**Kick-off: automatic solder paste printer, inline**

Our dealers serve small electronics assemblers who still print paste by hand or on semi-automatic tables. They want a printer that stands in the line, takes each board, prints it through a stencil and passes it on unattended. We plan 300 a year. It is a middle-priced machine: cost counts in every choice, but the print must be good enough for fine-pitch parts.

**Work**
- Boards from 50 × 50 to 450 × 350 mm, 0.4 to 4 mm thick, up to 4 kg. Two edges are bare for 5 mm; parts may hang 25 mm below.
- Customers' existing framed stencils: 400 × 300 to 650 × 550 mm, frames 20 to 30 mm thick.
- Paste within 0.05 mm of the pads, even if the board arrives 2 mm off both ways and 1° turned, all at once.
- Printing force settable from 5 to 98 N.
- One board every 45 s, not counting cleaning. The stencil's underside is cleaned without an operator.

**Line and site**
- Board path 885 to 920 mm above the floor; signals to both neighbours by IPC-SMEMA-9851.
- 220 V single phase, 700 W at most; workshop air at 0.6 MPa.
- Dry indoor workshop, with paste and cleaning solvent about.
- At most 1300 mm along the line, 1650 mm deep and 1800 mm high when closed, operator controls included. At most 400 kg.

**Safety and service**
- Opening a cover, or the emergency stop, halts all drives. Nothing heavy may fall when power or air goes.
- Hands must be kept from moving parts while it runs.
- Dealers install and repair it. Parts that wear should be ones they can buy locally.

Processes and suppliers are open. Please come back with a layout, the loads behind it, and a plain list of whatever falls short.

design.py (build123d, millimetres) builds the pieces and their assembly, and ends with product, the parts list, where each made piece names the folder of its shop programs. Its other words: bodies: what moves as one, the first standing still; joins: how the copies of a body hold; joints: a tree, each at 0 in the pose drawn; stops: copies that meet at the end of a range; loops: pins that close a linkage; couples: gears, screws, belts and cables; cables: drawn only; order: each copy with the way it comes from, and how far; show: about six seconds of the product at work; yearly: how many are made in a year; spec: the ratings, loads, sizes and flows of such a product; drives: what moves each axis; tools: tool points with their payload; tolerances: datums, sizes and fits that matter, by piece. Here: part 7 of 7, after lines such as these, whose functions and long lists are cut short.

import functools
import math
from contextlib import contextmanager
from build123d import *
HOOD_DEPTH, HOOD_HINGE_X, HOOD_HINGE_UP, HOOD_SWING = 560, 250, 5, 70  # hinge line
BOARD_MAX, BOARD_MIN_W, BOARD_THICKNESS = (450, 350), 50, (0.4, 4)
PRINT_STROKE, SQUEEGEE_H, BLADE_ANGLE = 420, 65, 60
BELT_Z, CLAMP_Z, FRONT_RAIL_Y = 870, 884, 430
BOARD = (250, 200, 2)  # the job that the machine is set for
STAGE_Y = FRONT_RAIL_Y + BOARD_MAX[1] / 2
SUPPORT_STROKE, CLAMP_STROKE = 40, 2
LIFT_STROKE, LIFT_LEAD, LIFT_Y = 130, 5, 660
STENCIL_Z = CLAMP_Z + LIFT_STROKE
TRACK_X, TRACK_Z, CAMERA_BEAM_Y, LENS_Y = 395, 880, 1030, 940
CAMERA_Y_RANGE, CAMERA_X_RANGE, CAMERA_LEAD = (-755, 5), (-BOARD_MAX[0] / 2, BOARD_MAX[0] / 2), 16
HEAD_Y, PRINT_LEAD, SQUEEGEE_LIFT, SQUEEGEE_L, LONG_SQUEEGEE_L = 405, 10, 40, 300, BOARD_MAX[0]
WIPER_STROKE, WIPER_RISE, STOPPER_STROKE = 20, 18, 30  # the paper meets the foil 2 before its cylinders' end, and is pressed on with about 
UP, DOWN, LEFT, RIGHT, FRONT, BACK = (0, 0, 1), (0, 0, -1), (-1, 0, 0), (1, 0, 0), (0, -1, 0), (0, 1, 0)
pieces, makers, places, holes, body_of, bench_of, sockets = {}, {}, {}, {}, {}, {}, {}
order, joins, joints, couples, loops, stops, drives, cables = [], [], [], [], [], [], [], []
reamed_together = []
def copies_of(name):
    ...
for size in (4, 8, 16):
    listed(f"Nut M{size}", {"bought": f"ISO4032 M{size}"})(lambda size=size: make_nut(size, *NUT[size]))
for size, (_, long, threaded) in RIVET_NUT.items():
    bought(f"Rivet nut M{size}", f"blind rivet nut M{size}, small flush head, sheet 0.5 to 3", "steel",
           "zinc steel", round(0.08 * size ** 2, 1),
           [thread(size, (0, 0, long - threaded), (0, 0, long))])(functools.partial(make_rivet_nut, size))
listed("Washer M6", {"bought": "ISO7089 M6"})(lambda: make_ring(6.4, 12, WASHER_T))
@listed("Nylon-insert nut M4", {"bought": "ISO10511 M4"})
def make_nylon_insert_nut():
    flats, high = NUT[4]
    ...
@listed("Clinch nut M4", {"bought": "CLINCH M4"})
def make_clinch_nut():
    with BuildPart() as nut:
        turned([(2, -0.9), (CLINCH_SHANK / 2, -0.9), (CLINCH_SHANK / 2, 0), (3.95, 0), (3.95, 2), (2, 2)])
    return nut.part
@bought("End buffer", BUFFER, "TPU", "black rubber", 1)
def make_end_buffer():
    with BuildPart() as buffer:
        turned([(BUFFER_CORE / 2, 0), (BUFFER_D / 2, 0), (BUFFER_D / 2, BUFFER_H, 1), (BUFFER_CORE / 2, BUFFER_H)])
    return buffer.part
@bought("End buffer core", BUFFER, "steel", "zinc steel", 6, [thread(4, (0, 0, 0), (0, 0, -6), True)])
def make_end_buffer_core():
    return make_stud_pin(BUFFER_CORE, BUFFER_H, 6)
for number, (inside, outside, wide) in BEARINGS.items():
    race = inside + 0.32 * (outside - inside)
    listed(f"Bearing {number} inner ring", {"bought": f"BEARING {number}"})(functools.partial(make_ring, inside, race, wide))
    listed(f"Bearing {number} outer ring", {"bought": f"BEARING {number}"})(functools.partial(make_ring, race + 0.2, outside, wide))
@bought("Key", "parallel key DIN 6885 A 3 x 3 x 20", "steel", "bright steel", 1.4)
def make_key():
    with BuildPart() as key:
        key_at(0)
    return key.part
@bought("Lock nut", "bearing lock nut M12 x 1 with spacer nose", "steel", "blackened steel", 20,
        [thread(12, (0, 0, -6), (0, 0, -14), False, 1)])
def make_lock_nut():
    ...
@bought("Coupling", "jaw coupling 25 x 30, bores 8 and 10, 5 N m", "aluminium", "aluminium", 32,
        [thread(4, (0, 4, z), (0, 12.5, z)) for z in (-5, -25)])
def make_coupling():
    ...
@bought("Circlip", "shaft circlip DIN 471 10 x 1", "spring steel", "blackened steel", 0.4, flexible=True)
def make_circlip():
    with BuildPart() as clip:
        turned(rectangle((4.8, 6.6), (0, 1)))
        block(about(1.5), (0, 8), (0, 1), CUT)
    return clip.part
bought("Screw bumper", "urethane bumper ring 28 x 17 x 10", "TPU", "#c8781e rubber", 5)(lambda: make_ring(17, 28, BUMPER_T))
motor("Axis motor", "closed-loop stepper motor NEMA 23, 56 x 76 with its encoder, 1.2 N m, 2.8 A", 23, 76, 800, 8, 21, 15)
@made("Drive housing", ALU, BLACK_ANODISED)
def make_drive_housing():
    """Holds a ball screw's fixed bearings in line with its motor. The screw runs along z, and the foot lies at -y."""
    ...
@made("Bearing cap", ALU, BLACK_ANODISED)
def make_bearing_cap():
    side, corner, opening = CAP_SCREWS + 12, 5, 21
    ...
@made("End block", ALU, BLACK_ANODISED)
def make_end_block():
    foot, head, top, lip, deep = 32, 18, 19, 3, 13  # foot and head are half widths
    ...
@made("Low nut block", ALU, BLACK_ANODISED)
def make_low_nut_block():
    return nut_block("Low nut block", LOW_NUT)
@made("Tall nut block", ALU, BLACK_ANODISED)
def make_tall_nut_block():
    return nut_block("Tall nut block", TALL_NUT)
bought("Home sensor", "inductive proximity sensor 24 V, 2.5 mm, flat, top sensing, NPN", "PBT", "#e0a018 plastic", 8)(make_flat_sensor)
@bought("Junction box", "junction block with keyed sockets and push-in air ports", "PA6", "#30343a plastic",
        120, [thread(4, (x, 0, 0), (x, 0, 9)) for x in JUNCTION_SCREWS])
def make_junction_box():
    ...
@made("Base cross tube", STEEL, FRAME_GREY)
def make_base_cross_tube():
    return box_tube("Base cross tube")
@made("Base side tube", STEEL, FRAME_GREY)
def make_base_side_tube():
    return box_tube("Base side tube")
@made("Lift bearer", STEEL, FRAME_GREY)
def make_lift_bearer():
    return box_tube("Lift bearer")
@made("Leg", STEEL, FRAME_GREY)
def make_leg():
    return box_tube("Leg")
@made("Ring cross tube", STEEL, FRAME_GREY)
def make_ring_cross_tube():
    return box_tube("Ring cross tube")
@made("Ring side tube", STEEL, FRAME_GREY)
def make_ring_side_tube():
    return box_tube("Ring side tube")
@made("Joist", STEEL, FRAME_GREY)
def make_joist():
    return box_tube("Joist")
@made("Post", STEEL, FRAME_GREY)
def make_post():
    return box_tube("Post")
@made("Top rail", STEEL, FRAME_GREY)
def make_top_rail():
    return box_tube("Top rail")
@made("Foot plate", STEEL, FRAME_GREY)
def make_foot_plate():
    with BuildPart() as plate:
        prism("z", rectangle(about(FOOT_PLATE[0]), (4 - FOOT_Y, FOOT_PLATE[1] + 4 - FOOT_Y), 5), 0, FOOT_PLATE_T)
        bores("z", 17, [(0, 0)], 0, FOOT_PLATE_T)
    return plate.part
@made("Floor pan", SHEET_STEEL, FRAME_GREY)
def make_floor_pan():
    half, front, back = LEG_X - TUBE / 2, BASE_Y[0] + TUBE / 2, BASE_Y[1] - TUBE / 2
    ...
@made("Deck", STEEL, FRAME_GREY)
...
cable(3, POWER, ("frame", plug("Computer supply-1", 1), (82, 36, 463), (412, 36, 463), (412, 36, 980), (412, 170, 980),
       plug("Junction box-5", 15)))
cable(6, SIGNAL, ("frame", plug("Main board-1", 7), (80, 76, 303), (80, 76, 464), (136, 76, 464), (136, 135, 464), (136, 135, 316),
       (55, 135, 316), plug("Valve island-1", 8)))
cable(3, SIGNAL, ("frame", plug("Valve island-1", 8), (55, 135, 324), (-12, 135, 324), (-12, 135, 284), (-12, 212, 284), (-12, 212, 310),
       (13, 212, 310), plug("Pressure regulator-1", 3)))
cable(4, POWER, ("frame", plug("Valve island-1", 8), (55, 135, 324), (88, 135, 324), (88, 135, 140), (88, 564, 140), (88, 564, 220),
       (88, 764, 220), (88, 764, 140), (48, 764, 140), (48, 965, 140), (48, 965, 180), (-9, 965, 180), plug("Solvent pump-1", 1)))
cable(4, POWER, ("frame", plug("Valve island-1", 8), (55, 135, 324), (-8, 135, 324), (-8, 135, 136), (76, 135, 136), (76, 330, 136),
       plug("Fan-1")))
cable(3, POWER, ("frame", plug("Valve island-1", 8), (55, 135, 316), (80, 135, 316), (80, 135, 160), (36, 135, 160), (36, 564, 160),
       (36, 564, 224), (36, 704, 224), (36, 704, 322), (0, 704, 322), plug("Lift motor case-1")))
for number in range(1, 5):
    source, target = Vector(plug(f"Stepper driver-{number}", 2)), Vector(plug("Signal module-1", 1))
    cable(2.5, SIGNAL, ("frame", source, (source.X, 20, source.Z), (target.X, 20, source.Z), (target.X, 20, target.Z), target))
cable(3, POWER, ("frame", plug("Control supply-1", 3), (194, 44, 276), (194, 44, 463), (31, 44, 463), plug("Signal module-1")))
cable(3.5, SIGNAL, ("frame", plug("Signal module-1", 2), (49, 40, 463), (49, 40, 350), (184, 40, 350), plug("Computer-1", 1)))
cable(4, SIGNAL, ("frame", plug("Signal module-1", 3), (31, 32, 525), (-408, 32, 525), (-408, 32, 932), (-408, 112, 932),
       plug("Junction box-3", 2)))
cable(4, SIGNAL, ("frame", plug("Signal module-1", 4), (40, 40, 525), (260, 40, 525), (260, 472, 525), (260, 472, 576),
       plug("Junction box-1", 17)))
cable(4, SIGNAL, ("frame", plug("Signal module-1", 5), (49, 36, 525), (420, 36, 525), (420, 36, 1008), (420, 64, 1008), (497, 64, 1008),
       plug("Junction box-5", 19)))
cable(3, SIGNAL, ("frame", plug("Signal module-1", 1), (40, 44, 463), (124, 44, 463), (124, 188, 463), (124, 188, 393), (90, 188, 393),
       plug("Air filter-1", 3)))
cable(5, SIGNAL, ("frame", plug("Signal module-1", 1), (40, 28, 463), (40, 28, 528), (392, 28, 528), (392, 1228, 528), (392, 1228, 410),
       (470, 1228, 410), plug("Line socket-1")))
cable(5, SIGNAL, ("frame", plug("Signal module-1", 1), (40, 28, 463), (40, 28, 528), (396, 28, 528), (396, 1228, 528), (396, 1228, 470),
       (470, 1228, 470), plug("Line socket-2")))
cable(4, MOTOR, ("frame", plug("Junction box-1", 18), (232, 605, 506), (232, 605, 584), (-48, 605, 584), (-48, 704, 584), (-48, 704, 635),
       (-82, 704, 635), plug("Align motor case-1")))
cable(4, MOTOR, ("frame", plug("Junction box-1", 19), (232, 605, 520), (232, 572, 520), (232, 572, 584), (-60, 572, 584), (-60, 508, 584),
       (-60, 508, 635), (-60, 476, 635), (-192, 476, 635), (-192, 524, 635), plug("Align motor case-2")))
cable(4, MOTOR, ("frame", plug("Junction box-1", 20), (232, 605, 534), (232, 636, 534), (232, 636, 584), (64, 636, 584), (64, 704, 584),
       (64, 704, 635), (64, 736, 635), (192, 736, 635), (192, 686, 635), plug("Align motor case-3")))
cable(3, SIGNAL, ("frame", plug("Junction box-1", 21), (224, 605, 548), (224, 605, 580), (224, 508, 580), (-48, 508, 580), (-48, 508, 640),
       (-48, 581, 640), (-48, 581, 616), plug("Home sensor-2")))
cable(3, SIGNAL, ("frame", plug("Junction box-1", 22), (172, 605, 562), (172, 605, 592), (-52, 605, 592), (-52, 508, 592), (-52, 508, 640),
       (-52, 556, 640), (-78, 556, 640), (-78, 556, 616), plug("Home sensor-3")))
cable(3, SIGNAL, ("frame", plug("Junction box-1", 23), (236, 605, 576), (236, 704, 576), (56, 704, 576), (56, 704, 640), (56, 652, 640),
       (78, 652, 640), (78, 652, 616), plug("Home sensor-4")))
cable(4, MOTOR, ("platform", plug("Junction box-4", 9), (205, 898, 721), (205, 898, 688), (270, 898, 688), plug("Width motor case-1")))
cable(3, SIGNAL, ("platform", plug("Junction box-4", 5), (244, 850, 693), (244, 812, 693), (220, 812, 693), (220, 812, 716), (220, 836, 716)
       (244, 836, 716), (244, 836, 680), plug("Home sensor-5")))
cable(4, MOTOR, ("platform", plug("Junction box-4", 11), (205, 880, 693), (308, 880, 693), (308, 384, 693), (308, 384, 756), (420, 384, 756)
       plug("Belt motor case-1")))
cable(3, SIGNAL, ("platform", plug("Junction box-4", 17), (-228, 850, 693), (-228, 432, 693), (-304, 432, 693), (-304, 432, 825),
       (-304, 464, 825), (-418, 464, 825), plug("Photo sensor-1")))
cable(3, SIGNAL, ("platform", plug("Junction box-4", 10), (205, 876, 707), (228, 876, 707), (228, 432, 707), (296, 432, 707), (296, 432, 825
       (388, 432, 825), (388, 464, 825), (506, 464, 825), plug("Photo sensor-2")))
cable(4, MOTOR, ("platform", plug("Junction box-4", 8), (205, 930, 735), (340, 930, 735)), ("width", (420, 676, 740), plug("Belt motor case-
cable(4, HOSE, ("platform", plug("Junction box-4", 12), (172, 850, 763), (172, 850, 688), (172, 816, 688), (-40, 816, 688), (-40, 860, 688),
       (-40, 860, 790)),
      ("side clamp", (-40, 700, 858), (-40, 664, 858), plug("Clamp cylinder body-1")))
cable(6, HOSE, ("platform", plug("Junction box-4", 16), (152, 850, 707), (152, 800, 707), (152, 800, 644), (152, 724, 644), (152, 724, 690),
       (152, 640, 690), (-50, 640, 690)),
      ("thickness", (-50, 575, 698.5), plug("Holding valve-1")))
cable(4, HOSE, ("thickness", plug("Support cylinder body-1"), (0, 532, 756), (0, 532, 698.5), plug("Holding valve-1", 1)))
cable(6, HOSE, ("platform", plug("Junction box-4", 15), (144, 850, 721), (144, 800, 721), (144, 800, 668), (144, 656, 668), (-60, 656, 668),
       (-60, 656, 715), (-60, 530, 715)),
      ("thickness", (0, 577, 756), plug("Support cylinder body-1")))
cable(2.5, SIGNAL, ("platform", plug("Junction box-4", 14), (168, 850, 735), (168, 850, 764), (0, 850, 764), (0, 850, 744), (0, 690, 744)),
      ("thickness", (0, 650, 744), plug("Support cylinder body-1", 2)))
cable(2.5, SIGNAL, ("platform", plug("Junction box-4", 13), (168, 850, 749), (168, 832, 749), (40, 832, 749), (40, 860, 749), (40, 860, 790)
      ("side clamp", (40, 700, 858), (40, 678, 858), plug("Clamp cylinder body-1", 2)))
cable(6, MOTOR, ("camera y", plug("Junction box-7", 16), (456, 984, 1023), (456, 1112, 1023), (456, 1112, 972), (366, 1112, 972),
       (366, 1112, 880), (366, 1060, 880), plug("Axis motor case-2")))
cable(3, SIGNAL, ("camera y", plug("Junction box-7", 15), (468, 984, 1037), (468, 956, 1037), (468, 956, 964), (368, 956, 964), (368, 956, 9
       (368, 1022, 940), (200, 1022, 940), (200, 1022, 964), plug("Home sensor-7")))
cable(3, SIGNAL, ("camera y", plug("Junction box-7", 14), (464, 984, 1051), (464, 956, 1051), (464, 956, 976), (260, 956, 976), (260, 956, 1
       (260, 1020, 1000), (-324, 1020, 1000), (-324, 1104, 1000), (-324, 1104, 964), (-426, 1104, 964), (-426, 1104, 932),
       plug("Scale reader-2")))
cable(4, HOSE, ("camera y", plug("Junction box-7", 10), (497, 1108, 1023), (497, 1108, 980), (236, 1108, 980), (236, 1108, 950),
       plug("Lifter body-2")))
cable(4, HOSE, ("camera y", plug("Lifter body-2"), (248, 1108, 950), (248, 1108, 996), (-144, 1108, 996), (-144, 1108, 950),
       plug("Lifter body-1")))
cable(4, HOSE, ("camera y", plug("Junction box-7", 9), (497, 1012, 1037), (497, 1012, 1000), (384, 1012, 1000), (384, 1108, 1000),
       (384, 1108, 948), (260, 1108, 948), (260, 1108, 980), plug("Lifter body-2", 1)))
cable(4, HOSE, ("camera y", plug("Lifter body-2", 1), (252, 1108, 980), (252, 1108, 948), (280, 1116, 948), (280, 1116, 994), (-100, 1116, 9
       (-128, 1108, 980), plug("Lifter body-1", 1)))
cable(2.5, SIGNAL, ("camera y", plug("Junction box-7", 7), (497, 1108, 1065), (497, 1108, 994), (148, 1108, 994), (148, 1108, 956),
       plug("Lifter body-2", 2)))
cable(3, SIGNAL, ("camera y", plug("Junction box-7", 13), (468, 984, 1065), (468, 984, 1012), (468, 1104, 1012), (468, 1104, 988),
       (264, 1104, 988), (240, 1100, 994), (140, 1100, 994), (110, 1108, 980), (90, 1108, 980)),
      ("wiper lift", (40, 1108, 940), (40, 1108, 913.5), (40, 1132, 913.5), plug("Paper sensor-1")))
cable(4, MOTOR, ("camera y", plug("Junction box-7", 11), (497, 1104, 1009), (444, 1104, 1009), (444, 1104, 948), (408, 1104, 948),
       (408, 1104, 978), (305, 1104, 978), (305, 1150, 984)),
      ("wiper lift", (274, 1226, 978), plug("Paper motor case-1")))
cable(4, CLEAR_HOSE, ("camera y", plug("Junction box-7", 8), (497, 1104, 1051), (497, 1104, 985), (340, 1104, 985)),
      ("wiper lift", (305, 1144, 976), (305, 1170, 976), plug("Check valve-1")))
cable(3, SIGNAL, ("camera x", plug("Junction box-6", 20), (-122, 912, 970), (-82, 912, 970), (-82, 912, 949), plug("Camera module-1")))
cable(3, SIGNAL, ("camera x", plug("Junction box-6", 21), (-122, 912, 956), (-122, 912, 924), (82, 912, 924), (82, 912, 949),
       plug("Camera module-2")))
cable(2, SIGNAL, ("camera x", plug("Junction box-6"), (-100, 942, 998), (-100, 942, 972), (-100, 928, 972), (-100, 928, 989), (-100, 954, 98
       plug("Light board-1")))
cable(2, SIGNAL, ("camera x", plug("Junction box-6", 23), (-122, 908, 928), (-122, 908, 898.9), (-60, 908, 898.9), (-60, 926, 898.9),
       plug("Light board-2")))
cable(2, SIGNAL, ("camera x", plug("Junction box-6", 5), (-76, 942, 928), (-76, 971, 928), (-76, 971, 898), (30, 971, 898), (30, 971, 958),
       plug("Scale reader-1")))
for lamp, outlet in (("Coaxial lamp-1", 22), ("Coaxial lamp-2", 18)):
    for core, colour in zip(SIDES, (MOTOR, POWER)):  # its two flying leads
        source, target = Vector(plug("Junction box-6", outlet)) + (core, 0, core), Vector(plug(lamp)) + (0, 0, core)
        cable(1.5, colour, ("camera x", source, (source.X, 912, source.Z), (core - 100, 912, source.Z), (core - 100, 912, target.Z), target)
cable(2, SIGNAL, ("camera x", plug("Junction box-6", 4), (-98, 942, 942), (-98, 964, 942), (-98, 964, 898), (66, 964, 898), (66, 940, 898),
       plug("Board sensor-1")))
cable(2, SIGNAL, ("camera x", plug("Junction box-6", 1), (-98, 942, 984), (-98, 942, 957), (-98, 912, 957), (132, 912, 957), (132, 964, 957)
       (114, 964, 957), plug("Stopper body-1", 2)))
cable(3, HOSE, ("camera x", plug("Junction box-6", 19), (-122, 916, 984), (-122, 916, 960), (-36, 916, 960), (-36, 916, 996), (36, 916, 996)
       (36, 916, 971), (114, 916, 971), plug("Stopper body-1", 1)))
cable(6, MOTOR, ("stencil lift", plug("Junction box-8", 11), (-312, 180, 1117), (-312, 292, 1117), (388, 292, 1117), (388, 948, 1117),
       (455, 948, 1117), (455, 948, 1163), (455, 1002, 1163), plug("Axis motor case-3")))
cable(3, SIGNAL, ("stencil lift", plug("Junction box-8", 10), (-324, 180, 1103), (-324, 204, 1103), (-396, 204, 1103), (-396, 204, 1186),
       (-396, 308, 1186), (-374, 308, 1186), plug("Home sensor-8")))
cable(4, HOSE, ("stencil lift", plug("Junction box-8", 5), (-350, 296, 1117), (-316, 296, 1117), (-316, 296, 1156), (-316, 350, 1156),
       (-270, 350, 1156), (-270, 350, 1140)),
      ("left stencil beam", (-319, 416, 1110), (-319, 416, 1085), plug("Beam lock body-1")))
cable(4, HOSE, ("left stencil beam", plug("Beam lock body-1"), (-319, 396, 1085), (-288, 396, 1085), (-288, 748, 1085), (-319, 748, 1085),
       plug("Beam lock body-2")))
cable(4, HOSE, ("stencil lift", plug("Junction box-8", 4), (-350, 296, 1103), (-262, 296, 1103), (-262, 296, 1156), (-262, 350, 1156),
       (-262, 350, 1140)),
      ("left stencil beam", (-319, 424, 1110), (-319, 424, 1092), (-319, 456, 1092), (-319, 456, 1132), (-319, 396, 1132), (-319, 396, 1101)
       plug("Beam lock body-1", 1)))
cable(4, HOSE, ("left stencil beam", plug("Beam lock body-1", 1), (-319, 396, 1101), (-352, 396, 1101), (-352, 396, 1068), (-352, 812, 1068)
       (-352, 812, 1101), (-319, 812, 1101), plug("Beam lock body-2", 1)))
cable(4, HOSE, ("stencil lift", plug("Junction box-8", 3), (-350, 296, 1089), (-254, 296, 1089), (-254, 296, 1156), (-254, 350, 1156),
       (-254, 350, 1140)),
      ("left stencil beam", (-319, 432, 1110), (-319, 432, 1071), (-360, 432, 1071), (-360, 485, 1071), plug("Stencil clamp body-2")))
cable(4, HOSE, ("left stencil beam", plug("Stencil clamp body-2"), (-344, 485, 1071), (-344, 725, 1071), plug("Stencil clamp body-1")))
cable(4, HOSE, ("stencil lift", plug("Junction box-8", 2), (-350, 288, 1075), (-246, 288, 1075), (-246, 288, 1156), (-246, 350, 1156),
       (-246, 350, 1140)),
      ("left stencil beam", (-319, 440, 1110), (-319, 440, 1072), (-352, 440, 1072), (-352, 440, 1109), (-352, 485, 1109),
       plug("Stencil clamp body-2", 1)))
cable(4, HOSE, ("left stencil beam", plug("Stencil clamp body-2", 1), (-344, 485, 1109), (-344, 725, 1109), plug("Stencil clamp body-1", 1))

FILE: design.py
cable(2.5, SIGNAL, ("stencil lift", plug("Junction box-8", 1), (-350, 288, 1061), (-238, 288, 1061), (-238, 288, 1152), (-238, 350, 1152),
       (-238, 350, 1140)),
      ("left stencil beam", (-280, 440, 1110), (-280, 440, 1093), (-280, 485, 1093), plug("Stencil clamp body-2", 2)))
cable(2.5, SIGNAL, ("left stencil beam", plug("Stencil clamp body-2", 2), (-282, 485, 1093), (-282, 725, 1093), plug("Stencil clamp body-1", 2)))
cable(4, HOSE, ("stencil lift", plug("Junction box-8", 9), (-320, 180, 1089), (-320, 296, 1089), (270, 296, 1089), (270, 296, 1156),
       (270, 350, 1156), (270, 350, 1140)),
      ("right stencil beam", (319, 416, 1110), (319, 416, 1085), plug("Beam lock body-4")))
cable(4, HOSE, ("right stencil beam", plug("Beam lock body-4"), (319, 396, 1085), (288, 396, 1085), (288, 748, 1085), (319, 748, 1085),
       plug("Beam lock body-3")))
cable(4, HOSE, ("stencil lift", plug("Junction box-8", 8), (-320, 180, 1075), (-320, 180, 1124), (-320, 288, 1124), (262, 288, 1124),
       (262, 288, 1156), (262, 350, 1156), (262, 350, 1140)),
      ("right stencil beam", (319, 424, 1110), (319, 424, 1092), (319, 456, 1092), (319, 456, 1132), (319, 396, 1132), (319, 396, 1101),
       plug("Beam lock body-4", 1)))
cable(4, HOSE, ("right stencil beam", plug("Beam lock body-4", 1), (319, 396, 1101), (352, 396, 1101), (352, 396, 1068), (352, 812, 1068),
       (352, 812, 1101), (319, 812, 1101), plug("Beam lock body-3", 1)))
cable(4, HOSE, ("stencil lift", plug("Junction box-8", 7), (-312, 180, 1061), (-312, 180, 1096), (-312, 296, 1096), (254, 296, 1096),
       (254, 296, 1156), (254, 350, 1156), (254, 350, 1140)),
      ("right stencil beam", (319, 432, 1110), (319, 432, 1071), (360, 432, 1071), (360, 485, 1071), plug("Stencil clamp body-3")))
cable(4, HOSE, ("right stencil beam", plug("Stencil clamp body-3"), (344, 485, 1071), (344, 725, 1071), plug("Stencil clamp body-4")))
cable(4, HOSE, ("stencil lift", plug("Junction box-8", 6), (-320, 180, 1047), (-320, 180, 1104), (-320, 288, 1104), (246, 288, 1104),
       (246, 288, 1156), (246, 350, 1156), (246, 350, 1140)),
      ("right stencil beam", (319, 440, 1110), (319, 440, 1072), (352, 440, 1072), (352, 440, 1109), (352, 485, 1109),
       plug("Stencil clamp body-3", 1)))
cable(4, HOSE, ("right stencil beam", plug("Stencil clamp body-3", 1), (344, 485, 1109), (344, 725, 1109), plug("Stencil clamp body-4", 1)))
cable(2.5, SIGNAL, ("stencil lift", plug("Junction box-8"), (-350, 296, 1047), (-350, 296, 1124), (238, 296, 1124), (238, 296, 1152),
       (238, 350, 1152), (238, 350, 1140)),
      ("right stencil beam", (280, 440, 1110), (280, 440, 1093), (280, 485, 1093), plug("Stencil clamp body-3", 2)))
cable(2.5, SIGNAL, ("right stencil beam", plug("Stencil clamp body-3", 2), (282, 485, 1093), (282, 725, 1093), plug("Stencil clamp body-4", 2)))
cable(4, MOTOR, ("print stroke", plug("Junction box-9", 18), (-260, 501, 1276), (-260, 424, 1276), (-72, 424, 1276), (-72, 455, 1276),
       (-72, 455, 1340), plug("Squeegee motor case-1")))
cable(4, MOTOR, ("print stroke", plug("Junction box-9", 22), (-260, 445, 1292), (-260, 388, 1292), (-72, 388, 1292), (-72, 388, 1340),
       (4, 388, 1340), (4, 355, 1340), plug("Squeegee motor case-2")))
cable(3, SIGNAL, ("print stroke", plug("Junction box-9", 5), (-80, 431, 1247), (-80, 431, 1292), (-80, 488, 1292), (60, 488, 1292),
       (60, 488, 1269), (60, 418, 1269), plug("Home sensor-9")))
cable(3, SIGNAL, ("print stroke", plug("Junction box-9", 23), (-260, 431, 1272), (-84, 431, 1272), (-84, 431, 1300), (-84, 368, 1300),
       (-84, 368, 1269), (-60, 368, 1269), (-60, 392, 1269), plug("Home sensor-10")))
cable(4, HOSE, ("print stroke", plug("Junction box-9"), (-228, 501, 1247), (-228, 432, 1247), (-228, 432, 1288), (-84, 432, 1288),
       (-84, 520, 1288), (-84, 520, 1255), (-70, 520, 1255)),
      ("rear squeegee", (0, 481, 1260), plug("Suspension body-1", 1)))
cable(4, HOSE, ("print stroke", plug("Junction box-9", 20), (-260, 473, 1300), (-260, 432, 1300), (-84, 432, 1300), (-84, 300, 1300),
       (-84, 300, 1255), (-70, 300, 1255)),
      ("front squeegee", (0, 329, 1260), plug("Suspension body-2", 1)))
cable(4, HOSE, ("print stroke", plug("Junction box-9", 2), (-228, 473, 1247), (-228, 473, 1280), (-228, 525, 1280), (-228, 525, 1235),
       (-70, 525, 1235)),
      ("rear squeegee", (0, 481, 1225), plug("Suspension body-1")))
cable(4, HOSE, ("print stroke", plug("Junction box-9", 19), (-260, 487, 1284), (-260, 384, 1284), (-92, 384, 1284), (-92, 295, 1284),
       (-92, 295, 1235), (-70, 295, 1235)),
      ("front squeegee", (0, 329, 1225), plug("Suspension body-2")))
cable(3, SIGNAL, ("print stroke", plug("Junction box-9", 1), (-232, 487, 1247), (-232, 487, 1215), (-232, 515, 1215), (-70, 515, 1215)),
      ("rear squeegee float", (0, 473, 1194), plug("Load cell-1")))
cable(3, SIGNAL, ("print stroke", plug("Junction box-9", 21), (-260, 459, 1284), (-236, 459, 1284), (-236, 388, 1284), (-236, 388, 1215),
       (-80, 388, 1215), (-80, 305, 1215), (-70, 305, 1215)),
      ("front squeegee float", (0, 337, 1194), plug("Load cell-2")))
# Air, solvent and vacuum.
cable(8, HOSE, ("frame", plug("Air inlet-1"), (470, 1124, 330), (470, 1124, 464), (190, 1124, 464), (190, 1124, 410), plug("Air filter-1")))
cable(8, HOSE, ("frame", plug("Air filter-1", 2), (90, 192, 410), (90, 192, 316), (90, 135, 316), (152, 135, 316), (152, 135, 385),
       plug("Valve island-1", 6)))
cable(6, HOSE, ("frame", plug("Air filter-1", 1), (140, 135, 410), (184, 135, 410), (184, 135, 316), (105, 135, 316),
       plug("Valve island-1", 15)))
cable(6, HOSE, ("frame", plug("Valve island-1", 7), (-52, 135, 385), (-52, 135, 310), (-4, 135, 310), (-4, 224, 310), (47, 224, 310),
       plug("Pressure regulator-1")))
cable(6, HOSE, ("frame", plug("Valve island-1"), (102, 208, 405), (102, 208, 534), (102, 460, 534), (260, 460, 534), plug("Junction box-1", 14)))
cable(4, HOSE, ("frame", plug("Valve island-1", 1), (84, 196, 405), (120, 196, 405), (120, 196, 229), plug("Clamp regulator-1")))
cable(4, HOSE, ("frame", plug("Clamp regulator-1", 1), (120, 1124, 251), (120, 1124, 392), (260, 1124, 392), (260, 572, 392), (260, 572, 548),
       plug("Junction box-1", 15)))
cable(4, HOSE, ("frame", plug("Valve island-1", 2), (64, 196, 405), (64, 196, 436), (64, 140, 436), (64, 140, 616), (316, 140, 616),
       (316, 212, 616), (380, 212, 616), (380, 212, 872), (464, 212, 872), (464, 212, 966), (464, 170, 966), plug("Junction box-5", 16)))
cable(4, HOSE, ("frame", plug("Valve island-1", 3), (46, 196, 405), (46, 196, 440), (46, 132, 440), (46, 132, 584), (228, 132, 584),
       (228, 220, 584), (228, 220, 616), (376, 220, 616), (376, 220, 872), (464, 220, 872), (464, 220, 952), (464, 170, 952),
       plug("Junction box-5", 17)))
cable(4, HOSE, ("frame", plug("Valve island-1", 4), (26, 196, 405), (26, 196, 436), (26, 140, 436), (26, 140, 616), (-316, 140, 616),
       (-316, 216, 616), (-380, 216, 616), (-380, 216, 868), (-380, 126, 868), (-380, 126, 900), plug("Junction box-3", 7)))
cable(4, HOSE, ("frame", plug("Valve island-1", 5), (8, 196, 405), (8, 196, 440), (8, 132, 440), (8, 132, 528), (-260, 132, 528),
       (-260, 36, 528), (-380, 36, 528), (-380, 36, 868), (-380, 98, 868), (-380, 98, 900), plug("Junction box-3", 9)))
cable(6, HOSE, ("frame", plug("Valve island-1", 9), (102, 220, 387), (102, 220, 512), (102, 472, 512), (102, 472, 562), (260, 472, 562),
       plug("Junction box-1", 16)))
cable(4, HOSE, ("frame", plug("Valve island-1", 12), (46, 196, 387), (76, 196, 387), (76, 196, 432), (76, 140, 432), (76, 140, 620),
       (76, 92, 620), (504, 92, 620), (504, 92, 924), (464, 92, 924), (464, 140, 924), (464, 140, 994), (497, 140, 994),
       plug("Junction box-5", 20)))
cable(4, HOSE, ("frame", plug("Valve island-1", 13), (26, 196, 387), (-24, 196, 387), (-24, 140, 387), (-24, 140, 608), (-200, 140, 608),
       (-200, 84, 608), (-380, 84, 608), (-380, 84, 900), plug("Junction box-3", 10)))
cable(4, HOSE, ("frame", plug("Valve island-1", 14), (8, 196, 387), (8, 196, 432), (8, 140, 432), (8, 140, 616), (8, 104, 616), (-328, 104, 616),
       (-328, 104, 744), (-328, 70, 744), (-328, 70, 900), plug("Junction box-3", 11)))
cable(4, HOSE, ("frame", plug("Pressure regulator-1", 1), (36, 216, 310), (-12, 216, 310), (-12, 144, 310), (-256, 144, 310), (-256, 108, 310),
       (-256, 108, 524), (-440, 108, 524), (-440, 108, 932), (-408, 108, 932), (-408, 140, 932), plug("Junction box-3")))
cable(4, HOSE, ("frame", plug("Air filter-1", 1), (140, 1136, 410), (50, 1136, 410), (50, 1136, 229), plug("Balance regulator-1")))
cable(4, HOSE, ("frame", plug("Balance regulator-1", 1), (50, 1136, 251), (50, 1136, 224), (-436, 1136, 224), (-436, 126, 224), (-436, 126, 932),
       (-408, 126, 932), plug("Junction box-3", 1)))
cable(4, CLEAR_HOSE, ("frame", plug("Solvent tank-1"), (-140, 1060, 292), (-140, 965, 292), (-27, 965, 292), plug("Solvent pump-1")))
cable(4, CLEAR_HOSE, ("frame", plug("Solvent pump-1", 3), (27, 965, 184), (528, 965, 184), (528, 116, 184), (528, 116, 1022), (497, 116, 1022),
       plug("Junction box-5", 18)))
cable(6, CLEAR_HOSE, ("frame", plug("Solvent tank-1", 1), (-120, 1060, 320), (-120, 800, 320), (-280, 800, 235), (-280, 200, 235),
       (-250, 150, 190), (-250, 150, 100), (-256, 118, 78), (-272, 60, 68), (-298, 10, 66), (-332, -20, 74), (-364, -34, 94), (-386, -38, 124),
       (-396.5, -34, 158), (-396.5, -14, 186), (-396.5, 25, 186)))
# The vacuum hose has a loop of its own, beside the camera's chain.
cable(VACUUM_D, VACUUM, ("frame", plug("Vacuum filter-1"), (170, 1095, 660), (300, 1245, 790), (300, 1245, 1150), (468, 1245, 1245),
       (468, 650, 1245)),
      ("camera y", (468, 1050, 1085), (468, 1140, 1085), (390, 1140, 987)),
      ("wiper lift", (334, 1163, 968), (292, 1188, 961), plug("Hose spigot-1")))

if __name__ == "__main__":
    assembly = Compound(children=[
        *copies_of("Base cross tube"),  # Base cross tube
        *copies_of("Base side tube"),  # Base side tube
        *copies_of("Foot plate"),  # Foot plate
        *copies_of("Foot boss"),  # Foot boss
        *copies_of("Floor pan"),  # Floor pan
        *copies_of("Lift bearer"),  # Lift bearer
        *copies_of("Leg"),  # Leg
        *copies_of("Door lug"),  # Door lug
        *copies_of("Ring cross tube"),  # Ring cross tube
        *copies_of("Ring side tube"),  # Ring side tube
        *copies_of("Joist"),  # Joist
        *copies_of("Deck"),  # Deck
        *copies_of("Post"),  # Post
        *copies_of("Top rail"),  # Top rail
        *copies_of("Left strut boss"),  # Left strut boss
        *copies_of("Left stop lug"),  # Left stop lug
        *copies_of("Right strut boss"),  # Right strut boss
        *copies_of("Right stop lug"),  # Right stop lug
        *copies_of("Arch"),  # Arch
        *copies_of("Left arch brace"),  # Left arch brace
        *copies_of("Arch gusset"),  # Arch gusset
        *copies_of("Right arch brace"),  # Right arch brace
        *copies_of("Foot"),  # Foot
        *copies_of("Foot pad"),  # Foot pad
        *copies_of("Nut M16"),  # Nut M16
        *copies_of("Home sensor"),  # Home sensor
        *copies_of("Rivet nut M3"),  # Rivet nut M3
        *copies_of("Button screw M3x16"),  # Button screw M3x16
        *copies_of("Lift plate"),  # Lift plate
        *copies_of("Lift motor case"),  # Lift motor case
        *copies_of("Lift motor shaft"),  # Lift motor shaft
        *copies_of("Screw M5x12"),  # Screw M5x12
        *copies_of("Key"),  # Key
        *copies_of("Twin pulley"),  # Twin pulley
        *copies_of("Set screw M4x6"),  # Set screw M4x6
        *copies_of("Lift housing"),  # Lift housing
        *copies_of("Screw M6x20"),  # Screw M6x20
        *copies_of("Dowel 5x26"),  # Dowel 5x26
        *copies_of("Bearing 6001 inner ring"),  # Bearing 6001 inner ring
        *copies_of("Bearing 6001 outer ring"),  # Bearing 6001 outer ring
        *copies_of("Bearing cap"),  # Bearing cap
        *copies_of("Screw M4x12"),  # Screw M4x12
        *copies_of("Screw bumper"),  # Screw bumper
        *copies_of("Lift ball screw"),  # Lift ball screw
        *copies_of("Lift ball nut"),  # Lift ball nut
        *copies_of("Lift yoke"),  # Lift yoke
        *copies_of("Screw M5x20"),  # Screw M5x20
        *copies_of("Collar 10"),  # Collar 10
        *copies_of("Set screw M4x8"),  # Set screw M4x8
        *copies_of("Lock nut"),  # Lock nut
        *copies_of("Lift pulley"),  # Lift pulley
        *copies_of("Lift tensioner stud"),  # Lift tensioner stud
        *copies_of("Lift tensioner roller"),  # Lift tensioner roller
        *copies_of("Washer M6"),  # Washer M6
        *copies_of("Screw M6x16"),  # Screw M6x16
        *copies_of("Lift belt"),  # Lift belt
        *copies_of("Home flag 5"),  # Home flag 5
        *copies_of("Rivet nut M6"),  # Rivet nut M6
        *copies_of("Belt skirt"),  # Belt skirt
        *copies_of("Rivet nut M4"),  # Rivet nut M4
        *copies_of("Button screw M4x10"),  # Button screw M4x10
        *copies_of("Belt end cover"),  # Belt end cover
        *copies_of("Column bush"),  # Column bush
        *copies_of("Screw M6x10"),  # Screw M6x10
        *copies_of("Column"),  # Column
        *copies_of("Screw M10x50"),  # Screw M10x50
        *copies_of("Electrical plate"),  # Electrical plate
        *copies_of("Motor supply"),  # Motor supply
        *copies_of("Clinch nut M4"),  # Clinch nut M4
        *copies_of("Button screw M4x8"),  # Button screw M4x8
        *copies_of("Control supply"),  # Control supply
        *copies_of("Computer"),  # Computer
        *copies_of("Stepper driver"),  # Stepper driver
        *copies_of("Pressure regulator"),  # Pressure regulator
        *copies_of("Valve island"),  # Valve island
        *copies_of("Large edging"),  # Large edging
        *copies_of("Small edging"),  # Small edging
        *copies_of("Standoff"),  # Standoff
        *copies_of("Board support"),  # Board support
        *copies_of("Main board"),  # Main board
        *copies_of("Button screw M3x6"),  # Button screw M3x6
        *copies_of("Long rail"),  # Long rail
        *copies_of("Mains filter"),  # Mains filter
        *copies_of("Contactor"),  # Contactor
        *copies_of("Safety relay"),  # Safety relay
        *copies_of("Terminal strip"),  # Terminal strip
        *copies_of("Fuse terminals"),  # Fuse terminals
        *copies_of("Signal module"),  # Signal module
        *copies_of("Computer supply"),  # Computer supply
        *copies_of("Button screw M4x12"),  # Button screw M4x12
        *copies_of("Fan"),  # Fan
        *copies_of("Screw M4x30"),  # Screw M4x30
        *copies_of("Blower"),  # Blower
        *copies_of("Vacuum filter"),  # Vacuum filter
        *copies_of("Solvent pump"),  # Solvent pump
        *copies_of("Drip tray"),  # Drip tray
        *copies_of("Solvent tank"),  # Solvent tank
        *copies_of("Air panel"),  # Air panel
        *copies_of("Air filter"),  # Air filter
        *copies_of("Shut-off valve"),  # Shut-off valve
        *copies_of("Dump valve"),  # Dump valve
        *copies_of("Pressure switch"),  # Pressure switch
        *copies_of("Balance regulator"),  # Balance regulator
        *copies_of("Clamp regulator"),  # Clamp regulator
        *copies_of("Grommet 12"),  # Grommet 12
        *copies_of("Junction box"),  # Junction box
        *copies_of("Screw M4x16"),  # Screw M4x16
        *copies_of("Guard switch"),  # Guard switch
        *copies_of("Screw M4x14"),  # Screw M4x14
        *copies_of("Weld stud"),  # Weld stud
        *copies_of("Earth lug"),  # Earth lug
        *copies_of("Toothed washer"),  # Toothed washer
        *copies_of("Nut M4"),  # Nut M4
        *copies_of("Stage base"),  # Stage base
        *copies_of("Rail 15M x 52"),  # Rail 15M x 52
        *copies_of("Screw M3x10"),  # Screw M3x10
        *copies_of("Carriage 15M"),  # Carriage 15M
        *copies_of("Button screw M3x12"),  # Button screw M3x12
        *copies_of("Saddle"),  # Saddle
        *copies_of("Home flag 8"),  # Home flag 8
        *copies_of("Align motor plate"),  # Align motor plate
        *copies_of("Align motor case"),  # Align motor case
        *copies_of("Align motor shaft"),  # Align motor shaft
        *copies_of("Align motor nut"),  # Align motor nut
        *copies_of("Screw M3x12"),  # Screw M3x12
        *copies_of("Screw M3x14"),  # Screw M3x14
        *copies_of("End buffer core"),  # End buffer core
        *copies_of("End buffer"),  # End buffer
        *copies_of("Rail 12 x 60"),  # Rail 12 x 60
        *copies_of("Screw M3x8"),  # Screw M3x8
        *copies_of("Carriage 12"),  # Carriage 12
        *copies_of("Pivot"),  # Pivot
        *copies_of("Ball support"),  # Ball support
        *copies_of("Nut M8"),  # Nut M8
        *copies_of("Screw M6x12"),  # Screw M6x12
        *copies_of("Dowel 6x20"),  # Dowel 6x20
        *copies_of("Platform"),  # Platform
        *copies_of("Wear pad"),  # Wear pad
        *copies_of("Bearing 6000 inner ring"),  # Bearing 6000 inner ring

        *copies_of("Bearing 6000 outer ring"),  # Bearing 6000 outer ring
        *copies_of("Rail 15 x 360"),  # Rail 15 x 360
        *copies_of("Carriage 15"),  # Carriage 15
        *copies_of("Rear stand"),  # Rear stand
        *copies_of("Front stand"),  # Front stand
        *copies_of("Width screw"),  # Width screw
        *copies_of("Width nut"),  # Width nut
        *copies_of("Width end plate"),  # Width end plate
        *copies_of("Bearing 608 inner ring"),  # Bearing 608 inner ring
        *copies_of("Bearing 608 outer ring"),  # Bearing 608 outer ring
        *copies_of("Collar 8"),  # Collar 8
        *copies_of("Set screw M4x4"),  # Set screw M4x4
        *copies_of("Screw M5x18"),  # Screw M5x18
        *copies_of("Screw M3x20"),  # Screw M3x20
        *copies_of("Width pulley"),  # Width pulley
        *copies_of("Set screw M3x3"),  # Set screw M3x3
        *copies_of("Home flag 20"),  # Home flag 20
        *copies_of("Width motor plate"),  # Width motor plate
        *copies_of("Width motor case"),  # Width motor case
        *copies_of("Width motor shaft"),  # Width motor shaft
        *copies_of("Width motor nut"),  # Width motor nut
        *copies_of("Tensioner bracket"),  # Tensioner bracket
        *copies_of("Screw M4x10"),  # Screw M4x10
        *copies_of("Width tensioner stud"),  # Width tensioner stud
        *copies_of("Width tensioner roller"),  # Width tensioner roller
        *copies_of("Width belt"),  # Width belt
        *copies_of("Knob bracket"),  # Knob bracket
        *copies_of("Bush 8 x 8"),  # Bush 8 x 8
        *copies_of("Pivot washer"),  # Pivot washer
        *copies_of("Screw M5x10"),  # Screw M5x10
        *copies_of("Carrier"),  # Carrier
        *copies_of("Table bush"),  # Table bush
        *copies_of("Table post"),  # Table post
        *copies_of("Post stop"),  # Post stop
        *copies_of("Support cylinder body"),  # Support cylinder body
        *copies_of("Support cylinder rod"),  # Support cylinder rod
        *copies_of("Holding valve"),  # Holding valve
        *copies_of("Screw M6x22"),  # Screw M6x22
        *copies_of("Thickness lug"),  # Thickness lug
        *copies_of("Thickness nut"),  # Thickness nut
        *copies_of("Screw M3x16"),  # Screw M3x16
        *copies_of("Fixed wedge"),  # Fixed wedge
        *copies_of("Rail 15M x 58"),  # Rail 15M x 58
        *copies_of("Sliding wedge"),  # Sliding wedge
        *copies_of("Screw M3x18"),  # Screw M3x18
        *copies_of("Screw M5x22"),  # Screw M5x22
        *copies_of("Thickness screw"),  # Thickness screw
        *copies_of("Thickness knob"),  # Thickness knob
        *copies_of("Support table"),  # Support table
        *copies_of("Flush screw M6x20"),  # Flush screw M6x20
        *copies_of("Table skin"),  # Table skin
        *copies_of("Support block"),  # Support block
        *copies_of("Pin magnet"),  # Pin magnet
        *copies_of("Support pin"),  # Support pin
        *copies_of("Conveyor rail"),  # Conveyor rail
        *copies_of("Belt strip"),  # Belt strip
        *copies_of("Flush screw M3x12"),  # Flush screw M3x12
        *copies_of("Belt motor case"),  # Belt motor case
        *copies_of("Belt motor shaft"),  # Belt motor shaft
        *copies_of("Belt pulley"),  # Belt pulley
        *copies_of("Set screw M3x5"),  # Set screw M3x5
        *copies_of("Idler hub"),  # Idler hub
        *copies_of("Idler wheel"),  # Idler wheel
        *copies_of("Conveyor belt"),  # Conveyor belt
        *copies_of("Fixed clamp bar"),  # Fixed clamp bar
        *copies_of("Screw M6x25"),  # Screw M6x25
        *copies_of("Sensor bracket"),  # Sensor bracket
        *copies_of("Photo sensor"),  # Photo sensor
        *copies_of("Clamp strip"),  # Clamp strip
        *copies_of("Clamp strip end"),  # Clamp strip end
        *copies_of("Screw M5x25"),  # Screw M5x25
        *copies_of("Moving clamp bar"),  # Moving clamp bar
        *copies_of("Bush 8 x 15"),  # Bush 8 x 15
        *copies_of("Clamp pin"),  # Clamp pin
        *copies_of("Clamp cylinder body"),  # Clamp cylinder body
        *copies_of("Clamp cylinder rod"),  # Clamp cylinder rod
        *copies_of("Screw M3x45"),  # Screw M3x45
        *copies_of("Camera track"),  # Camera track
        *copies_of("Camera post"),  # Camera post
        *copies_of("Screw M5x40"),  # Screw M5x40
        *copies_of("Dowel 6x70"),  # Dowel 6x70
        *copies_of("Rail 15 x 890"),  # Rail 15 x 890
        *copies_of("Y scale"),  # Y scale
        *copies_of("Drive housing"),  # Drive housing
        *copies_of("Camera Y ball screw"),  # Camera Y ball screw
        *copies_of("Camera Y ball nut"),  # Camera Y ball nut
        *copies_of("Tall nut block"),  # Tall nut block
        *copies_of("Coupling"),  # Coupling
        *copies_of("Axis motor case"),  # Axis motor case
        *copies_of("Axis motor shaft"),  # Axis motor shaft
        *copies_of("Screw M5x14"),  # Screw M5x14
        *copies_of("End block"),  # End block
        *copies_of("Circlip"),  # Circlip
        *copies_of("Camera trough"),  # Camera trough
        *copies_of("Camera beam"),  # Camera beam
        *copies_of("Rail 15 x 520"),  # Rail 15 x 520
        *copies_of("X scale"),  # X scale
        *copies_of("Home flag 40"),  # Home flag 40
        *copies_of("Camera X ball screw"),  # Camera X ball screw
        *copies_of("Camera X ball nut"),  # Camera X ball nut
        *copies_of("Low nut block"),  # Low nut block
        *copies_of("Carriage spacer"),  # Carriage spacer
        *copies_of("Camera carriage"),  # Camera carriage
        *copies_of("Optics housing"),  # Optics housing
        *copies_of("Dowel 3x16"),  # Dowel 3x16
        *copies_of("Beam splitter"),  # Beam splitter
        *copies_of("Mirror cube"),  # Mirror cube
        *copies_of("Optics lid"),  # Optics lid
        *copies_of("Coaxial lamp"),  # Coaxial lamp
        *copies_of("Cover glass"),  # Cover glass
        *copies_of("Camera module"),  # Camera module
        *copies_of("Light board"),  # Light board
        *copies_of("Stopper body"),  # Stopper body
        *copies_of("Stopper rod"),  # Stopper rod
        *copies_of("Reader block"),  # Reader block
        *copies_of("Scale reader"),  # Scale reader
        *copies_of("Board sensor"),  # Board sensor
        *copies_of("Home flag 48"),  # Home flag 48
        *copies_of("Screw M4x35"),  # Screw M4x35
        *copies_of("Lifter body"),  # Lifter body
        *copies_of("Lifter plate"),  # Lifter plate
        *copies_of("Cassette base"),  # Cassette base
        *copies_of("Paper sensor"),  # Paper sensor
        *copies_of("Left cassette side"),  # Left cassette side
        *copies_of("Flush screw M4x12"),  # Flush screw M4x12
        *copies_of("Spindle"),  # Spindle
        *copies_of("Fresh paper"),  # Fresh paper
        *copies_of("Used paper"),  # Used paper
        *copies_of("Right cassette side"),  # Right cassette side
        *copies_of("Paper motor case"),  # Paper motor case
        *copies_of("Paper motor shaft"),  # Paper motor shaft
        *copies_of("Suction bar"),  # Suction bar
        *copies_of("Flush screw M3x14"),  # Flush screw M3x14
        *copies_of("Tail plate"),  # Tail plate
        *copies_of("Drag washer"),  # Drag washer
        *copies_of("Thumb screw"),  # Thumb screw
        *copies_of("Hose spigot"),  # Hose spigot
        *copies_of("Spray tube"),  # Spray tube
        *copies_of("Check valve"),  # Check valve
        *copies_of("Wiper strip"),  # Wiper strip
        *copies_of("Paper web"),  # Paper web
        *copies_of("Screw M4x20"),  # Screw M4x20
        *copies_of("Reader bracket"),  # Reader bracket
        *copies_of("Button screw M3x8"),  # Button screw M3x8
        *copies_of("Column shim"),  # Column shim
        *copies_of("Cross beam"),  # Cross beam
        *copies_of("Side beam"),  # Side beam
        *copies_of("Screw M5x50"),  # Screw M5x50
        *copies_of("Rail 15 x 186"),  # Rail 15 x 186
        *copies_of("Stencil beam"),  # Stencil beam
        *copies_of("Stencil clamp body"),  # Stencil clamp body
        *copies_of("Stencil clamp rod"),  # Stencil clamp rod
        *copies_of("Screw M3x60"),  # Screw M3x60
        *copies_of("Beam lock body"),  # Beam lock body
        *copies_of("Beam lock rod"),  # Beam lock rod
        *copies_of("Screw M4x55"),  # Screw M4x55
        *copies_of("Beam rule"),  # Beam rule
        *copies_of("Stencil stop"),  # Stencil stop
        *copies_of("Stop rule"),  # Stop rule
        *copies_of("Button screw M5x16"),  # Button screw M5x16
        *copies_of("Print ball screw"),  # Print ball screw
        *copies_of("Print ball nut"),  # Print ball nut
        *copies_of("Rail 15 x 590"),  # Rail 15 x 590
        *copies_of("Idle shoe"),  # Idle shoe
        *copies_of("Drive shoe"),  # Drive shoe
        *copies_of("Head trough"),  # Head trough
        *copies_of("Screw M4x45"),  # Screw M4x45
        *copies_of("Screw M10x60"),  # Screw M10x60
        *copies_of("Print beam"),  # Print beam
        *copies_of("Rail 12 x 140"),  # Rail 12 x 140
        *copies_of("Upper slide"),  # Upper slide
        *copies_of("Floating slide"),  # Floating slide
        *copies_of("Suspension body"),  # Suspension body
        *copies_of("Suspension rod"),  # Suspension rod
        *copies_of("Load cell"),  # Load cell
        *copies_of("Slide stop"),  # Slide stop
        *copies_of("Head plate"),  # Head plate
        *copies_of("Squeegee motor case"),  # Squeegee motor case
        *copies_of("Squeegee motor shaft"),  # Squeegee motor shaft
        *copies_of("Squeegee motor nut"),  # Squeegee motor nut
        *copies_of("Squeegee yoke"),  # Squeegee yoke
        *copies_of("Rocker pin"),  # Rocker pin
        *copies_of("Squeegee holder"),  # Squeegee holder
        *copies_of("Blade"),  # Blade
        *copies_of("Blade bar"),  # Blade bar
        *copies_of("Dowel 5x12"),  # Dowel 5x12
        *copies_of("Screw M5x45"),  # Screw M5x45
        *copies_of("Dowel 5x45"),  # Dowel 5x45
        *copies_of("Stencil frame"),  # Stencil frame
        *copies_of("Stencil foil"),  # Stencil foil
        *copies_of("Sill"),  # Sill
        *copies_of("Left side wall"),  # Left side wall
        *copies_of("Left front band"),  # Left front band
        *copies_of("Left rear band"),  # Left rear band
        *copies_of("Right side wall"),  # Right side wall
        *copies_of("Right front band"),  # Right front band
        *copies_of("Right rear band"),  # Right rear band
        *copies_of("Hinge pin"),  # Hinge pin
        *copies_of("Stop collar"),  # Stop collar
        *copies_of("Stop mushroom"),  # Stop mushroom
        *copies_of("Stop contacts"),  # Stop contacts
        *copies_of("Isolator plate"),  # Isolator plate
        *copies_of("Isolator knob"),  # Isolator knob
        *copies_of("Isolator contacts"),  # Isolator contacts
        *copies_of("Push button"),  # Push button
        *copies_of("Button contacts"),  # Button contacts
        *copies_of("USB socket"),  # USB socket
        *copies_of("Beacon base"),  # Beacon base
        *copies_of("Beacon lens"),  # Beacon lens
        *copies_of("Panel nut"),  # Panel nut
        *copies_of("Mains gland"),  # Mains gland
        *copies_of("Air inlet"),  # Air inlet
        *copies_of("Line socket"),  # Line socket
        *copies_of("Rubber stop"),  # Rubber stop
        *copies_of("Door"),  # Door
        *copies_of("Hinge cup"),  # Hinge cup
        *copies_of("Guard magnet"),  # Guard magnet
        *copies_of("Latch body"),  # Latch body
        *copies_of("Latch saddle"),  # Latch saddle
        *copies_of("Screw M4x8"),  # Screw M4x8
        *copies_of("Latch cam"),  # Latch cam
        *copies_of("Front strip"),  # Front strip
        *copies_of("Spares rack"),  # Spares rack
        *copies_of("Long squeegee holder"),  # Long squeegee holder
        *copies_of("Long blade"),  # Long blade
        *copies_of("Long blade bar"),  # Long blade bar
        *copies_of("Narrow wiper strip"),  # Narrow wiper strip
        *copies_of("Short rail"),  # Short rail
        *copies_of("Breaker"),  # Breaker
        *copies_of("Mouse shelf"),  # Mouse shelf
        *copies_of("Shelf gusset"),  # Shelf gusset
        *copies_of("Keyboard tray"),  # Keyboard tray
        *copies_of("Tray rib"),  # Tray rib
        *copies_of("Keyboard"),  # Keyboard
        *copies_of("Mouse"),  # Mouse
        *copies_of("Grommet 24"),  # Grommet 24
        *copies_of("Monitor bracket"),  # Monitor bracket
        *copies_of("Monitor"),  # Monitor
        *copies_of("Screen"),  # Screen
        *copies_of("Roof"),  # Roof
        *copies_of("Hood top"),  # Hood top
        *copies_of("Hood front"),  # Hood front
        *copies_of("Hinge bar"),  # Hinge bar
        *copies_of("Hood web"),  # Hood web
        *copies_of("Strut pad"),  # Strut pad
        *copies_of("Window sleeve"),  # Window sleeve
        *copies_of("Window"),  # Window
        *copies_of("Window strip"),  # Window strip
        *copies_of("Nylon-insert nut M4"),  # Nylon-insert nut M4
        *copies_of("Light bar"),  # Light bar
        *copies_of("Handle"),  # Handle
        *copies_of("Hood hinge leaf"),  # Hood hinge leaf
        *copies_of("Hood hinge flap"),  # Hood hinge flap
        *copies_of("Rivet nut M5"),  # Rivet nut M5
        *copies_of("Button screw M5x12"),  # Button screw M5x12
        *copies_of("Strut stud"),  # Strut stud
        *copies_of("Strut rod"),  # Strut rod
        *copies_of("Strut tube"),  # Strut tube
        *copies_of("Side panel"),  # Side panel
        *copies_of("Lower rear cover"),  # Lower rear cover
        *copies_of("Upper rear cover"),  # Upper rear cover
    ])

product = {
    "name": "Automatic solder paste printer",
    "yearly": 300,

    "pieces": pieces,
    "bodies": {link: [copy for copy in places if body_of[copy] == link] for link in dict.fromkeys(["frame", *body_of.values()])},
    "joins": joins,
    "joints": joints,
    "couples": couples,
    "loops": loops,
    "stops": stops,
    "drives": drives,
    # Supply rails, all behind isolator, breaker (C10, 30 mA) and filter:
    #   230 V, 10 A: terminal strip to the 24 V and 12 V supplies, and through two poles of each contactor, in series, to the 48 V supply.
    #   48 V, 7.3 A: drivers 1 to 4 (5.6 A peak) for the lift (4.2 A), camera Y, camera X and print motors (2.8 A);
    #     their encoders return in the motor cables. No more than two of them run at once.
    #   24 V, 14.6 A: main board and signal module; and through the other two poles of both contactors:
    #     the board's eight drivers (2.2 A peak) for the three align, the width, two belt and two squeegee motors (1.7 A), by the stage,
    #     platform and head looms; a 6.3 A fuse for the blower (5 A, on a lead of its own, 1 mm2); a 2 A fuse for the lift's brake,
    #     the pump and the dump valve; a 1 A fuse for the paper motor. The board switches the minus of blower, brake, pump and paper motor.
    #     The brake's plus passes the lift driver's brake contact, which is closed only while the motor holds.
    #   24 V behind the board's 3 A fuse: six valves, regulator and fan by the valve loom; six light channels by the camera loom, with each
    #     coaxial lamp on its ring's inner channel; beacon, light bar and safety relay by the console loom; the board's sensors.
    #     Board inputs: ten home sensors, two board sensors, paper low, paper turn, two buttons, the safety relay's signal contact,
    #     two load cells and two scale readers.
    #     Signal module inputs: reed switches for support up, board clamped, stop up, wiper down and four stencil clamps; board at the stop;
    #     air pressure; the four large drivers' alarms; and the two neighbours' signals, which its two relays answer (IPC-SMEMA-9851).
    #     Each move waits for the switch before it, and an alarm ends the cycle.
    #   12 V, 4.5 A: computer, monitor and both cameras. 5 V, 3 A from the main board: its logic and the scale readers.
    #   Data: the computer reaches the main board by a serial pair, the signal module by USB and the cameras by network.
    #   Stop circuit: emergency stop, hood switch and door switch open both channels of the safety relay, which drops both contactors.
    #     All twelve steppers, blower, pump and paper motor lose power, the lift's brake closes, and the dump valve vents the working air.
    #     The relay closes again only when both mirror contacts have, and the lower button is pressed and let go.
    #   Air, 0.6 MPa: inlet, lockable shut-off, filter regulator. Behind the dump valve lie the 5/2 valves for support lift, side clamp (through
    #     its regulator), board stop and wiper lift, and the regulator that presses the squeegees; side clamp and board stop take one hose.
    #     Ahead of it lies only what holds: the valves for stencil clamps and beam locks, which hold without current, and the balance regulator,
    #     whose 0.07 MPa under the suspensions' pistons bears the squeegees' weight. The holding valve keeps a raised support table up.
    "cables": cables,
    "order": order,
    "tolerances": {"together": reamed_together},
    "tools": [{"on": "Squeegee holder-1", "at": [0, HEAD_Y + BLADE_TIP, STENCIL_Z + HOLDER_TOP - SQUEEGEE_H], "payload_kg": 0.5},  # the roll of paste
              {"on": "Support table-1", "at": [0, STAGE_Y, BELT_Z], "payload_kg": 4}],
    "spec": {"grams": 350000, "volts": 220, "watts": 700,
             "loads": [{"on": "Squeegee holder-1", "newtons": 98, "way": list(UP)},
                       {"on": "Support table-1", "newtons": 140, "way": list(DOWN)}]},
    "show": [{"move": {"hood": HOOD_SWING, "width": 60}, "seconds": 1},
             {"move": {"width": 0, "camera y": FRONT_RAIL_Y + BOARD[1] / 2 - LENS_Y, "camera x": BOARD[0] / 2 - STOPPER_X}, "seconds": 0.8},
             {"move": {"board stop": STOPPER_STROKE, "front belt": 720, "rear belt": 720}, "seconds": 0.5},
             {"move": {"board stop": 0, "support lift": SUPPORT_STROKE}, "seconds": 0.4},
             {"move": {"side clamp": CLAMP_STROKE, "camera x": -BOARD[0] / 2, "align x": 3, "align y left": -3, "align y right": 3},
              "seconds": 0.6},
             {"move": {"camera y": 0, "camera x": 0}, "seconds": 0.6},
             {"move": {"stencil lift": -LIFT_STROKE, "front squeegee": -SQUEEGEE_LIFT}, "seconds": 0.8},
             {"move": {"print stroke": 300}, "seconds": 1.1, "steady": True},
             {"move": {"front squeegee": 0, "rear squeegee": -SQUEEGEE_LIFT}, "seconds": 0.3},
             {"move": {"print stroke": 0}, "seconds": 1.1, "steady": True},
             {"move": {"stencil lift": 0, "rear squeegee": 0, "support lift": 0, "side clamp": 0, "align x": 0,
                       "align y left": 0, "align y right": 0}, "seconds": 0.8},
             {"move": {"camera y": CAMERA_Y_RANGE[0], "front belt": 1440, "rear belt": 1440}, "seconds": 0.7},
             {"move": {"wiper lift": WIPER_RISE, "paper feed": 60}, "seconds": 0.3},
             {"move": {"camera y": CAMERA_Y_RANGE[0] + BOARD_MAX[1]}, "seconds": 0.7, "steady": True}]}
